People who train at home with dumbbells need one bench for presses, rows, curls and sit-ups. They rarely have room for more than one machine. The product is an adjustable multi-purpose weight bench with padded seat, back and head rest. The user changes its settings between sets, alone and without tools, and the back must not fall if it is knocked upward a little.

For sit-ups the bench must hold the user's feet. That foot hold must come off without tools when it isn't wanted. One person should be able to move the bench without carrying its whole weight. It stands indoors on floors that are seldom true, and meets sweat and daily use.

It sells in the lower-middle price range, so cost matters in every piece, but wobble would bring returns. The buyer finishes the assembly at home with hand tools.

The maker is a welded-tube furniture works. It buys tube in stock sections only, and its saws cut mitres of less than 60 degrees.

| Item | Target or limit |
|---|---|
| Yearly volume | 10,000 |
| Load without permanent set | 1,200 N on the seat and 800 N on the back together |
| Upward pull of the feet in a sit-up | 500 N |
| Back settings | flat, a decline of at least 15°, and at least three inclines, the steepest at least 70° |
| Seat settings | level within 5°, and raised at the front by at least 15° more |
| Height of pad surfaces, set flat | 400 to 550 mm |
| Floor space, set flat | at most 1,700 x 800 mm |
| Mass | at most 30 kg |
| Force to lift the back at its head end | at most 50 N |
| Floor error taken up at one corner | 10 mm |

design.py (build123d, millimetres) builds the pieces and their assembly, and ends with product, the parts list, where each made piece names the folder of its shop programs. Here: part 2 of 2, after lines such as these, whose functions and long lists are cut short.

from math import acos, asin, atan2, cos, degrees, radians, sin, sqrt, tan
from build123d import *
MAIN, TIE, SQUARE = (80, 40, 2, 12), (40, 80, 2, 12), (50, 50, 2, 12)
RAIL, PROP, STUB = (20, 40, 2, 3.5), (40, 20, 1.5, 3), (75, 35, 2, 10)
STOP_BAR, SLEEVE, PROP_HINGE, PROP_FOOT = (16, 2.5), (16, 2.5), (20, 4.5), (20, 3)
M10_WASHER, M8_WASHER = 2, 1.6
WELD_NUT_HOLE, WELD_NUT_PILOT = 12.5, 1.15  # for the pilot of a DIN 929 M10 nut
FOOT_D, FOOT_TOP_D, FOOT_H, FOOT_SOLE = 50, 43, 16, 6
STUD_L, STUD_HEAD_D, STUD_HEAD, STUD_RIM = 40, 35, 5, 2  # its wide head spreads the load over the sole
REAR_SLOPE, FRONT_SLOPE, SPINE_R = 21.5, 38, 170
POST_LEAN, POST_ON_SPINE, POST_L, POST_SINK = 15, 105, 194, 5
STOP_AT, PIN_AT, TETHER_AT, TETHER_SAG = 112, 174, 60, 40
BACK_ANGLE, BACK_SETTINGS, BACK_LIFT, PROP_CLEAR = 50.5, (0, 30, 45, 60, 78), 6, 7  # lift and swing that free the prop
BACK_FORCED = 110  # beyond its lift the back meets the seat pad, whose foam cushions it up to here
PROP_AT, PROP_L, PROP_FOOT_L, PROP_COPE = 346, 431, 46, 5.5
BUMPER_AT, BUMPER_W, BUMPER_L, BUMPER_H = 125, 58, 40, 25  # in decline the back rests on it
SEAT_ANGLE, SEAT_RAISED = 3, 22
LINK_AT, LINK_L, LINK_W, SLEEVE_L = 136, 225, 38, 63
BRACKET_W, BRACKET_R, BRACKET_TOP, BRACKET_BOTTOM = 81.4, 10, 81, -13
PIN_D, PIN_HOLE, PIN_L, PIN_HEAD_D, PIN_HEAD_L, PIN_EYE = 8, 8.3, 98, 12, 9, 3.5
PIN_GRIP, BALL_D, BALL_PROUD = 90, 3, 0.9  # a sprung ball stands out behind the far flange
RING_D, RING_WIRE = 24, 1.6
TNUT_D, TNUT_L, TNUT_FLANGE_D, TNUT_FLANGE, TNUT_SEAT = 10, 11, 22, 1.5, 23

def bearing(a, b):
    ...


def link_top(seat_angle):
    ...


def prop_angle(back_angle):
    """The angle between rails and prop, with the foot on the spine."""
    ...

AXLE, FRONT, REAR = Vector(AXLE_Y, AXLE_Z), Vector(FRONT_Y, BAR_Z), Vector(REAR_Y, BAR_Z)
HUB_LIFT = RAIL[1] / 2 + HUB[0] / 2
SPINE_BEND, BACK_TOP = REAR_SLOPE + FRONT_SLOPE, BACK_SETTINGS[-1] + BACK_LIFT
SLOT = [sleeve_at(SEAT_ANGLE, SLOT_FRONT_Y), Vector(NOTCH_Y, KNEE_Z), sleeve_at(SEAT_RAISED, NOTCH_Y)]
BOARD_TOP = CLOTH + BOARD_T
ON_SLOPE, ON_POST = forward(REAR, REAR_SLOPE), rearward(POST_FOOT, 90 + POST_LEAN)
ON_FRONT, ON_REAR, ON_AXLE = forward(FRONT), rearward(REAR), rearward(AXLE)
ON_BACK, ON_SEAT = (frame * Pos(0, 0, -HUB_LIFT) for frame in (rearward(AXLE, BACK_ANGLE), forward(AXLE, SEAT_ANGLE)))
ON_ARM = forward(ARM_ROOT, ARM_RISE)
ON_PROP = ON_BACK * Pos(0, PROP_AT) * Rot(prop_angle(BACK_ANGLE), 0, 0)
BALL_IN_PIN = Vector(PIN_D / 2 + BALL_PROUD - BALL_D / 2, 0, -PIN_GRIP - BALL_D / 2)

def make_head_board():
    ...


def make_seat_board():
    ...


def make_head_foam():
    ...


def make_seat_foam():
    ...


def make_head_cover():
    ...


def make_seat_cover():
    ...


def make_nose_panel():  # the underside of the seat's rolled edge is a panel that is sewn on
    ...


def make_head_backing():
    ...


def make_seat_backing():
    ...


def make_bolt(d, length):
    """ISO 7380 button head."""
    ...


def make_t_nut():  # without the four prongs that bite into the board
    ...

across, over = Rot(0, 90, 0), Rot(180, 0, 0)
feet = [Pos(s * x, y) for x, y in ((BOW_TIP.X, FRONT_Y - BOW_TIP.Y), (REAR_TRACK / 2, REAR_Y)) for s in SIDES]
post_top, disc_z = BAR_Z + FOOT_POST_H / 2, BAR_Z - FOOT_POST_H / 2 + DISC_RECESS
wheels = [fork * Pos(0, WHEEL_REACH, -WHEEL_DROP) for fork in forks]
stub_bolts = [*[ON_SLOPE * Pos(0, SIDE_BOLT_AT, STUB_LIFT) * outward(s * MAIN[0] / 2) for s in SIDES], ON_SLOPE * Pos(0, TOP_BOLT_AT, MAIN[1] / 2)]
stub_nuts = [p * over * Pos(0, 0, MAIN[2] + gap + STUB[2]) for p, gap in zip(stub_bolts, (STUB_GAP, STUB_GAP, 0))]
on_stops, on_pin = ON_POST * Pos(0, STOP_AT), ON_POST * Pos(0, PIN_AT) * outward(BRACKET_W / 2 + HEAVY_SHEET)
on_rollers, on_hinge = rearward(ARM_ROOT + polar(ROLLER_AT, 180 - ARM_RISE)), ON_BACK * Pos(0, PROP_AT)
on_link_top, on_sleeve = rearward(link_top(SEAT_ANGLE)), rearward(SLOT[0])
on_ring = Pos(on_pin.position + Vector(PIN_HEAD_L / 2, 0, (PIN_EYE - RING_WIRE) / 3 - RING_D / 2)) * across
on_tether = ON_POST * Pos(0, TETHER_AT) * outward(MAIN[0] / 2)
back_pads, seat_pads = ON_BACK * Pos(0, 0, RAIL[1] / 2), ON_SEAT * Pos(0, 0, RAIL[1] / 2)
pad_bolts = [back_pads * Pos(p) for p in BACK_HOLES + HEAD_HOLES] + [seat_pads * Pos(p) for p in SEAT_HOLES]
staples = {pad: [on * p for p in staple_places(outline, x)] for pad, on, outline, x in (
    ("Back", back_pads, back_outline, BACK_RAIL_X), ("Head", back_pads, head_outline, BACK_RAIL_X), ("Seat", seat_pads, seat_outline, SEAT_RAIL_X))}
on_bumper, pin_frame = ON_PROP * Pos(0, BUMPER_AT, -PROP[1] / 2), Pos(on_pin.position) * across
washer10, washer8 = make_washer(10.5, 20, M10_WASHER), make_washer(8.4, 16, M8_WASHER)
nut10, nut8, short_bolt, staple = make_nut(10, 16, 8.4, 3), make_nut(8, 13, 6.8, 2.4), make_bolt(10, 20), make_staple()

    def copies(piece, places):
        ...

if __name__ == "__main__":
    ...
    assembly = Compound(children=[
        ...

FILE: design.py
        back_pads * make_head_board(),  # Head board-1
        back_pads * make_head_foam(),  # Head foam-1
        back_pads * make_head_cover(),  # Head cover-1
        back_pads * make_head_backing(),  # Head backing-1
        seat_pads * make_seat_board(),  # Seat board-1
        seat_pads * make_seat_foam(),  # Seat foam-1
        seat_pads * make_seat_cover(),  # Seat cover-1
        seat_pads * make_nose_panel(),  # Nose panel-1
        seat_pads * make_seat_backing(),  # Seat backing-1
        *copies(staple, staples["Back"]),  # Back staple
        *copies(staple, staples["Head"]),  # Head staple
        *copies(staple, staples["Seat"]),  # Seat staple
        *copies(make_t_nut(), [p * Pos(0, 0, BOARD_TOP) for p in pad_bolts]),  # T-nut
        *copies(washer8, [p * over * Pos(0, 0, RAIL[1]) for p in pad_bolts]),  # Pad washer
        *copies(make_bolt(8, 55), [p * over * Pos(0, 0, RAIL[1] + M8_WASHER) for p in pad_bolts]),  # Pad bolt
    ])

    def n(name, *numbers):
        return [f"{name}-{k}" for k in numbers]

    def each(*names):
        return [f"{name}-1" for name in names]

    def made(material, finish, *names):
        return {name: {"folder": name.lower().replace(" ", "_"), "material": material, "finish": finish} for name in names}

    def bought(size, *names, **more):
        return {name: {"bought": size, "finish": "zinc steel", **more} for name in names}

    def way(frame, x, y, z):
        return list((frame * Pos(x, y, z)).position - frame.position)

    def put(names, direction=None, travel=60):
        names = [names] if isinstance(names, str) else names
        return {"put": names, "from": list(direction), "travel": travel} if direction else {"put": names}

    def group(name, *steps):
        return {"group": name, "steps": list(steps)}

    def hinge(name, on, moves, frame, **more):
        return {"name": name, "type": "hinge", "on": on, "moves": moves, "at": list(frame.position), "axis": [1, 0, 0], **more}

    def thread(d, pitch, start, end, male=False):
        return {"male": male, "d": d, "pitch": pitch, "from": [0, 0, start], "to": [0, 0, end]}

    UP, DOWN, LEFT, RIGHT, AHEAD, BEHIND = (0, 0, 1), (0, 0, -1), (-1, 0, 0), (1, 0, 0), (0, -1, 0), (0, 1, 0)
    above_back, above_seat, up_post = Vector(way(ON_BACK, 0, 0, 1)), Vector(way(ON_SEAT, 0, 0, 1)), way(ON_POST, 0, 1, 0)
    pad_numbers = {"Back": (1, 2, 3, 4), "Head": (5, 6), "Seat": (7, 8, 9, 10)}

    def stapled(pad):
        return n(f"{pad} staple", *range(1, len(staples[pad]) + 1))

    def pad_body(pad):
        layers = each(*[f"{pad} {layer}" for layer in ("board", "foam", "cover", "backing")])
        return layers + stapled(pad) + [c for name in ("T-nut", "Pad spacer", "Pad washer", "Pad bolt") for c in n(name, *pad_numbers[pad])]

    def upholster(pad, above, foam_from, *more):
        return group(f"{pad} pad", put(f"{pad} board-1"), put(n("T-nut", *pad_numbers[pad]), above), put(f"{pad} foam-1", foam_from), put(f"{pad} cover-1", above, 100), *more,
                     put(stapled(pad), -above), put(f"{pad} backing-1", -above))

    def bolt_on(pad, above):
        return [put(f"@{pad} pad", above), put(n("Pad washer", *pad_numbers[pad]), -above), put(n("Pad bolt", *pad_numbers[pad]), -above, 70)]

    def pair(name, left=1, right=2, travel=60):
        return [put(f"{name}-{left}", LEFT, travel), put(f"{name}-{right}", RIGHT, travel)]

    def foot_post(k):
        return [group(f"nut disc {k}", put(f"Post disc-{k}"), put(f"Weld nut-{k}", UP)),
                group(f"foot post {k}", put(f"Foot post-{k}"), put(f"@nut disc {k}", DOWN), put(f"Post disc-{k + 4}", UP)),
                group(f"foot {k}", put(f"Foot stud-{k}"), put(f"Foot-{k}", DOWN))]

    def fit_feet(*numbers):
        return [put(n("Sticker", *numbers), UP), *[put(f"@foot {k}", DOWN) for k in numbers]]

    def fit_wheel(k, outer, inner):
        return [put(f"Wheel-{k}", BEHIND), *pair("Wheel washer", 2 * k - 1, 2 * k, 20), put(f"Wheel bolt-{k}", outer), put(f"Wheel nut-{k}", inner, 20)]

    def setting(angle, clear=0):
        return {"back": round(angle - BACK_ANGLE, 2), "prop": round(prop_angle(angle) + clear - prop_angle(BACK_ANGLE), 2)}

    upright = setting(BACK_TOP)
    folded = degrees(asin((RAIL[1] - PROP_FOOT[0]) / 2 / PROP_L)) - prop_angle(BACK_ANGLE)
    heel = Vector(PROP_AT, -HUB_LIFT) + Vector(BUMPER_AT - BUMPER_L / 2, -PROP[1] / 2 - BUMPER_H).rotate(Axis.Z, folded + prop_angle(BACK_ANGLE))  # in decline the bumper stands on the spine
    axle_height = (AXLE - REAR).rotate(Axis.Z, REAR_SLOPE).Y - MAIN[1] / 2
    decline = -degrees(asin(axle_height / heel.length)) - REAR_SLOPE - bearing(Vector(), heel) - BACK_ANGLE
    crank, knee = link_top(SEAT_ANGLE) - AXLE, SLOT[1] - AXLE
    seat_lift = degrees(acos((crank.length**2 + knee.length**2 - LINK_L**2) / (2 * crank.length * knee.length))) - crank.get_angle(knee)
    pin_out, tether_end = PIN_L + 5, on_tether.position + Vector(3, 0, 0)
    steel = "mild steel S235"

    product = {
        "name": "Adjustable weight bench",
        "yearly": 10000,

        "pieces": {
            **made(steel, "white paint", "Spine", "Cheek", "Catch", "Saddle", "Post", "Tie", "Handle", "Stop bar", "Front bow", "Rear bar", "Stub", "Foot post", "Post disc", "Wheel fork",
                   "Back rail", "Back hub", "Seat rail", "Outrigger", "Seat hub", "Prop", "Prop hinge", "Prop foot", "Seat link", "Bracket", "Arm", "Roller tube",
                   "Bow spacer", "Pad spacer", "Prop spacer", "Link spacer"),
            **made(steel, "zinc steel", "Sleeve"),
            **made("free-cutting steel 11SMnPb30", "zinc steel", "Axle"),
            **made("HDPE", "#b4b6b8 plastic", "Post plug", "Rail plug", "Prop plug", "Roller plug"),
            **made("PA6", "#b4b6b8 plastic", "Bushing"),
            **made("PP", "#b4b6b8 plastic", "Wheel"),
            **made("rubber", "#a9abad rubber", "Stop cap", "Sticker", "Foot", "Bumper"),
            **made("foam", "#c4c6c8 foam", "Roller", "Back foam", "Head foam", "Seat foam"),
            **made("plywood", "plywood", "Back board", "Head board", "Seat board"),
            **made("fabric", "#d8dadc fabric", "Back cover", "Head cover", "Seat cover", "Nose panel", "Back backing", "Head backing", "Seat backing"),  # a cover is panels of vinyl-coated cloth, sewn at the welts and then stretched over its pad
            **bought("ISO7380 M10x20", "Stub bolt", "Axle bolt"),  # with a thread-locking patch
            **bought("ISO7380 M10x75", "Saddle bolt"),
            **bought("ISO7380 M10x90", "Link bolt"),
            **bought("ISO4762 M10x150", "Prop bolt"),
            **bought("ISO7380 M8x55", "Pad bolt"),
            **bought("ISO7380 M8x45", "Wheel bolt"),
            **bought("ISO7040 M10", "Saddle nut", "Link nut", "Prop nut"),  # at the prop, the upper link bolt and the wheels, lock nuts are set just free
            **bought("ISO7040 M8", "Wheel nut"),
            **bought("ISO7089 M10", "Saddle washer", "Stub washer", "Link washer", "Prop washer"),
            **bought("ISO7089 M8", "Wheel washer", "Pad washer"),
            **bought("TAPPING 4.8x13", "Tether screw", "Bumper screw"),
            **bought("elevator bolt DIN 15237 M10x40", "Foot stud", material=steel, threads=[thread(10, 1.5, STUD_HEAD, STUD_L, male=True)]),
            **bought("ball detent pin 8 x 90", "Pull pin", "Pin ball", material="steel C45"),
            **bought("large washer 10.5 x 25 x 2", "Axle washer", material=steel),
            **bought("weld nut DIN 929 M10", "Weld nut", material=steel, finish="steel", threads=[thread(10, 1.5, -WELD_NUT_PILOT, 8)]),
            **bought("pronged T-nut M8 x 11", "T-nut", material=steel, threads=[thread(8, 1.25, 0, -TNUT_FLANGE - TNUT_L)]),
            **bought("upholstery staple 13 x 10", "Back staple", "Head staple", "Seat staple", material=steel),
            **bought("split ring 24 x 1.6", "Pin ring", material="spring steel"),
        },

        "bodies": {
            "frame": ["Spine-1"],
            "back": [*n("Back rail", 1, 2), *n("Back hub", 1, 2), *n("Bushing", 1, 2, 3, 4), *n("Rail plug", 1, 2, 5, 6), *n("Prop spacer", 1, 2), *n("Prop washer", 1, 2), *each("Prop bolt", "Prop nut"), *pad_body("Back"), *pad_body("Head")],
            "prop": [*each("Prop", "Prop hinge", "Prop foot", "Bumper", "Bumper screw"), *n("Prop plug", 1, 2)],
            "seat": [*n("Seat rail", 1, 2), *n("Outrigger", 1, 2, 3, 4), *n("Bushing", 5, 6), *n("Rail plug", 3, 4, 7, 8, 9, 10, 11, 12), *n("Link washer", 1, 2, 3, 4), *each("Seat hub", "Link spacer", "Link bolt", "Link nut", "Nose panel"), *pad_body("Seat")],
            "links": [*n("Seat link", 1, 2), "Sleeve-1", *n("Link washer", 5, 6), "Link bolt-2", "Link nut-2"],
            "leg holder": each("Bracket", "Arm"),
            "rollers": ["Roller tube-1", *n("Roller", 1, 2), *n("Roller plug", 1, 2)],
            "pin": each("Pull pin", "Pin ring"),
            "ball": ["Pin ball-1"],
            **{f"wheel {k}": [f"Wheel-{k}"] for k in (1, 2)},
            **{f"foot {k}": [f"Foot-{k}", f"Foot stud-{k}"] for k in (1, 2, 3, 4)},
        },
        "joins": [
            # MIG fillets of 3, all round the spine's end, on both sides of a catch's wall and along both its ears; the stop bar only underneath, clear of the hooks.
            # A hub has two flare welds across the rail's top face, and none at its ends, where the bushings seat.
            # Spacers are welded at both ends and dressed flush. Weld nuts are projection welded on the discs and tacked in the stub.
            *[[c, "Spine-1", "weld"] for c in [*n("Cheek", 1, 2), *n("Catch", 1, 2, 3, 4, 5), *each("Saddle", "Post", "Tie")]],
            *[[c, "Post-1", "weld"] for c in each("Tie", "Handle", "Stop bar")], ["Handle-1", "Saddle-1", "weld"],
            *[[c, "Front bow-1", "weld"] for c in [*n("Foot post", 1, 2), *n("Bow spacer", 1, 2)]],
            *[[c, "Stub-1", "weld"] for c in n("Weld nut", 5, 6, 7)],
            *[[c, "Rear bar-1", "weld"] for c in [*n("Foot post", 3, 4), *n("Wheel fork", 1, 2), "Stub-1"]],
            *[join for k in (1, 2, 3, 4) for join in ([f"Post disc-{k}", f"Foot post-{k}", "weld"], [f"Post disc-{k + 4}", f"Foot post-{k}", "weld"], [f"Weld nut-{k}", f"Post disc-{k}", "weld"],
                                                      [f"Sticker-{k}", f"Post disc-{k + 4}", "glue"], [f"Foot-{k}", f"Foot stud-{k}", "overmould"])],
            *[join for k in (1, 2) for join in ([f"Back rail-{k}", f"Back hub-{k}", "weld"], [f"Seat rail-{k}", "Seat hub-1", "weld"], [f"Stop cap-{k}", "Stop bar-1", "press"],
                                                [f"Prop plug-{k}", "Prop foot-1", "press"], [f"Roller-{k}", "Roller tube-1", "press"], [f"Roller plug-{k}", "Roller tube-1", "press"])],
            *[[c, f"Back rail-{k}", "weld"] for k in (1, 2) for c in [f"Prop spacer-{k}", *n("Pad spacer", k, k + 2, k + 4)]],
            *[[c, f"Seat rail-{k}", "weld"] for k in (1, 2) for c in ["Link spacer-1", *n("Outrigger", 3 - k, 5 - k)]],
            *[[f"Pad spacer-{k + 6}", f"Outrigger-{k}", "weld"] for k in (1, 2, 3, 4)],
            ["Prop hinge-1", "Prop-1", "weld"], ["Prop foot-1", "Prop-1", "weld"], ["Arm-1", "Bracket-1", "weld"],
            *[[f"Rail plug-{k + 1}", tube, "press"] for k, tube in enumerate(2 * [*n("Back rail", 1, 2), *n("Seat rail", 1, 2)] + n("Outrigger", 1, 2, 3, 4))],
            *[[f"Bushing-{k + 1}", tube, "press"] for k, tube in enumerate([*n("Back hub", 1, 1, 2, 2), *n("Seat hub", 1, 1)])],
            ["Post plug-1", "Post-1", "press"], ["Pin ring-1", "Pull pin-1", "linked"], ["Nose panel-1", "Seat cover-1", "sew"],
            *[[f"{pad} {layer}-1", f"{pad} board-1", "glue"] for pad in pad_numbers for layer in ("foam", "backing")],
            *[[f"T-nut-{k}", f"{pad} board-1", "press"] for pad, numbers in pad_numbers.items() for k in numbers],
        ],
        "joints": [
            hinge("back", "frame", "back", ON_AXLE, range=[decline, BACK_FORCED - BACK_ANGLE], after={"prop": folded}, holds_by="posed"),  # in use the prop holds it, in one of five catches
            hinge("prop", "back", "prop", on_hinge, range=[upright["prop"], folded], after={"back": upright["back"]}, holds_by="hand"),
            hinge("seat", "frame", "seat", ON_AXLE, range=[-seat_lift, 0], holds_by=["Sleeve-1", "Tie-1"]),
            hinge("links", "seat", "links", on_link_top),
            {"name": "pin", "type": "slide", "on": "frame", "moves": "pin", "at": list(on_pin.position), "axis": RIGHT, "range": [0, pin_out], "comes_out": True, "holds_by": ["Pin ball-1", "Bracket-1"]},
            {"name": "detent", "type": "slide", "on": "pin", "moves": "ball", "at": list((pin_frame * Pos(BALL_IN_PIN)).position), "axis": UP, "range": [0, BALL_PROUD]},
            {"name": "leg holder", "type": "slide", "on": "frame", "moves": "leg holder", "at": list(on_stops.position), "axis": up_post, "range": [0, POST_L - STOP_AT - BRACKET_BOTTOM], "after": {"pin": pin_out}, "comes_out": True, "lifts_off": True},
            hinge("rollers", "leg holder", "rollers", on_rollers),
            *[hinge(f"wheel {k + 1}", "frame", f"wheel {k + 1}", p) for k, p in enumerate(wheels)],
            *[{"name": f"foot {k + 1}", "type": "screw", "on": "frame", "moves": f"foot {k + 1}", "at": list(p.position), "axis": DOWN, "pitch": 1.5,
               "range": [360 * (FOOT_H - disc_z) / 1.5, 0]} for k, p in enumerate(feet)],  # a foot also screws out, raising its corner by up to 13 with the nut still full
        ],
        "loops": [{"between": ["frame", "links"], "type": "slot", "at": list(on_sleeve.position), "axis": RIGHT, "along": [0, *list((SLOT[1] - SLOT[0]).normalized())[:2]]}],  # from the slot's rear end the sleeve drops into a notch
        "followers": [{"joint": "detent", "between": ["Pin ball-1", "Bracket-1", "Post-1"], "toward": -1}],
        "stops": [{"joint": "back", "at": decline, "between": ["Bumper-1", "Spine-1"]}, {"joint": "prop", "at": upright["prop"], "between": ["Prop foot-1", "Spine-1"]},
                  *[{"joint": "seat", "at": at, "between": ["Sleeve-1", "Tie-1"]} for at in (0, -seat_lift)]],
        "cables": [{"d": 2, "finish": "black plastic", "through": [  # the pin's tether hangs in a loop, so that the pin comes right out
            ["pin", list(on_ring.position - Vector(0, 0, RING_D / 2)), DOWN], ["frame", list(tether_end + Vector(6, -30, -TETHER_SAG / 2)), DOWN],
            ["frame", list(tether_end + Vector(6, -15, -TETHER_SAG)), BEHIND], ["frame", list(tether_end), UP]]}],
        "order": [
            *[step for k in (1, 2, 3, 4) for step in foot_post(k)],
            group("front stabilizer", put("Front bow-1"), put(n("Bow spacer", 1, 2), AHEAD), put("@foot post 1", UP, 90), put("@foot post 2", UP, 90), *fit_feet(1, 2)),
            group("stub", put("Stub-1"), *[{"put": [f"Weld nut-{k + 5}"], "path": [way(p, 0, 0, 2), way(ON_SLOPE, 0, 60, 0)]} for k, p in reversed(list(enumerate(stub_nuts)))]),
            group("rear stabilizer", put("Rear bar-1"), put("@foot post 3", LEFT), put("@foot post 4", RIGHT), put("@stub", way(ON_SLOPE, 0, 1, 0)), put(n("Wheel fork", 1, 2), BEHIND),
                  *fit_feet(3, 4), *fit_wheel(1, LEFT, RIGHT), *fit_wheel(2, RIGHT, LEFT)),
            group("main frame", put("Spine-1"), put("Saddle-1", AHEAD), put(n("Catch", 1, 2, 3, 4, 5), way(ON_SLOPE, 0, 0, 1)), put("Post-1", up_post), put("Stop bar-1", RIGHT, 110),
                  put("Tie-1", UP, 100), put("Handle-1", AHEAD), *pair("Cheek"), *pair("Stop cap"), put("Post plug-1", up_post), put("Tether screw-1", RIGHT)),
            upholster("Back", above_back, above_back), upholster("Head", above_back, above_back),
            upholster("Seat", above_seat, way(ON_SEAT, 0, 1, 0), put("Nose panel-1", -above_seat)),  # the panel is sewn to the cover beforehand
            *[group(f"back rail {k}", put(f"Back rail-{k}"), put(f"Back hub-{k}", above_back), put(f"Prop spacer-{k}", RIGHT), put(n("Pad spacer", k, k + 2, k + 4), above_back),
                    *pair("Bushing", 2 * k - 1, 2 * k), put(f"Rail plug-{k}", way(ON_BACK, 0, 1, 0)), put(f"Rail plug-{k + 4}", way(ON_BACK, 0, -1, 0))) for k in (1, 2)],
            group("prop", put("Prop-1"), put("Prop hinge-1", way(ON_PROP, 0, -1, 0)), put("Prop foot-1", way(ON_PROP, 0, 1, 0)), *pair("Prop plug"),
                  put("Bumper-1", way(ON_PROP, 0, 0, -1)), put("Bumper screw-1", way(ON_PROP, 0, 0, -1))),
            group("back", put("@prop"), put("@back rail 1", LEFT), put("@back rail 2", RIGHT), *pair("Prop washer"), put("Prop bolt-1", RIGHT, 160), put("Prop nut-1", LEFT), *bolt_on("Back", above_back), *bolt_on("Head", above_back)),
            group("seat", put("Seat hub-1"), put(n("Seat rail", 1, 2), -above_seat), put("Link spacer-1", RIGHT, 70),
                  put(n("Outrigger", 2, 4), LEFT), put(n("Outrigger", 1, 3), RIGHT), put(n("Pad spacer", *pad_numbers["Seat"]), above_seat),
                  *pair("Bushing", 5, 6), put(n("Rail plug", 3, 4), way(ON_SEAT, 0, 1, 0)), put(n("Rail plug", 7, 8), way(ON_SEAT, 0, -1, 0)),
                  put(n("Rail plug", 10, 12), LEFT), put(n("Rail plug", 9, 11), RIGHT), *bolt_on("Seat", above_seat),
                  *pair("Link washer"), *pair("Seat link"), *pair("Link washer", 3, 4), put("Link bolt-1", RIGHT, 100), put("Link nut-1", LEFT)),
            group("leg holder", put("Bracket-1"), put("Arm-1", way(ON_ARM, 0, 1, 0)), put("Roller tube-1", RIGHT, 250), *pair("Roller plug"), *pair("Roller", travel=200)),
            group("pin", put(each("Pull pin", "Pin ball")), {"put": ["Pin ring-1"], "in_place": "threaded"}),
            put("@main frame"),
            put("@front stabilizer", DOWN), put(n("Saddle washer", 1, 2), BEHIND, 20), put(n("Saddle washer", 3, 4), AHEAD), put(n("Saddle bolt", 1, 2), AHEAD, 90), put(n("Saddle nut", 1, 2), BEHIND, 20),
            put("@rear stabilizer", way(ON_SLOPE, 0, -1, 0), 80),
            *[put(f"{name}-{k + 1}", way(p, 0, 0, 1), 30) for k, p in enumerate(stub_bolts) for name in ("Stub washer", "Stub bolt")],
            put("Sleeve-1", RIGHT), put("@seat", UP, 200), put("@back", way(ON_BACK, 0, 1, 0), 100),
            put("Axle-1", RIGHT, 150), *pair("Axle washer"), *pair("Axle bolt"),
            *pair("Link washer", 5, 6), put("Link bolt-2", RIGHT, 100), put("Link nut-2", LEFT),
            {"put": ["@leg holder"], "path": [way(ON_POST, 0, 25, 0), way(ON_POST, 0, 0, 80)]}, put("@pin", RIGHT, pin_out),
        ],
        "show": [
            {"move": setting(BACK_SETTINGS[2]), "seconds": 0.5},
            {"move": setting(BACK_ANGLE, PROP_CLEAR), "seconds": 0.4},
            {"move": setting(BACK_TOP, PROP_CLEAR), "seconds": 0.8},
            {"move": upright, "seconds": 0.2},
            {"move": setting(BACK_SETTINGS[4]), "seconds": 0.4},
            {"move": upright, "seconds": 0.3},
            {"move": setting(BACK_TOP, PROP_CLEAR), "seconds": 0.2},
            {"move": setting(BACK_LIFT, 2), "seconds": 1.2},
            {"move": setting(BACK_SETTINGS[0]), "seconds": 0.5},
            {"move": setting(BACK_LIFT, 2), "seconds": 0.3},
            {"move": {"prop": folded}, "seconds": 0.4},
            {"move": {"back": decline}, "seconds": 0.6},
            {"move": {"seat": SEAT_ANGLE - SEAT_RAISED}, "seconds": 0.7},
        ],
        "carries": [{"on": ["Seat cover-1"], "newtons": 1200}, {"on": ["Back cover-1"], "newtons": 800}],
        "spec": {"size": [1500, 700, 1100], "grams": 27000, "loads": [{"on": "Roller tube-1", "newtons": 500, "way": UP}]},  # the feet pull on the rollers in a sit-up
    }
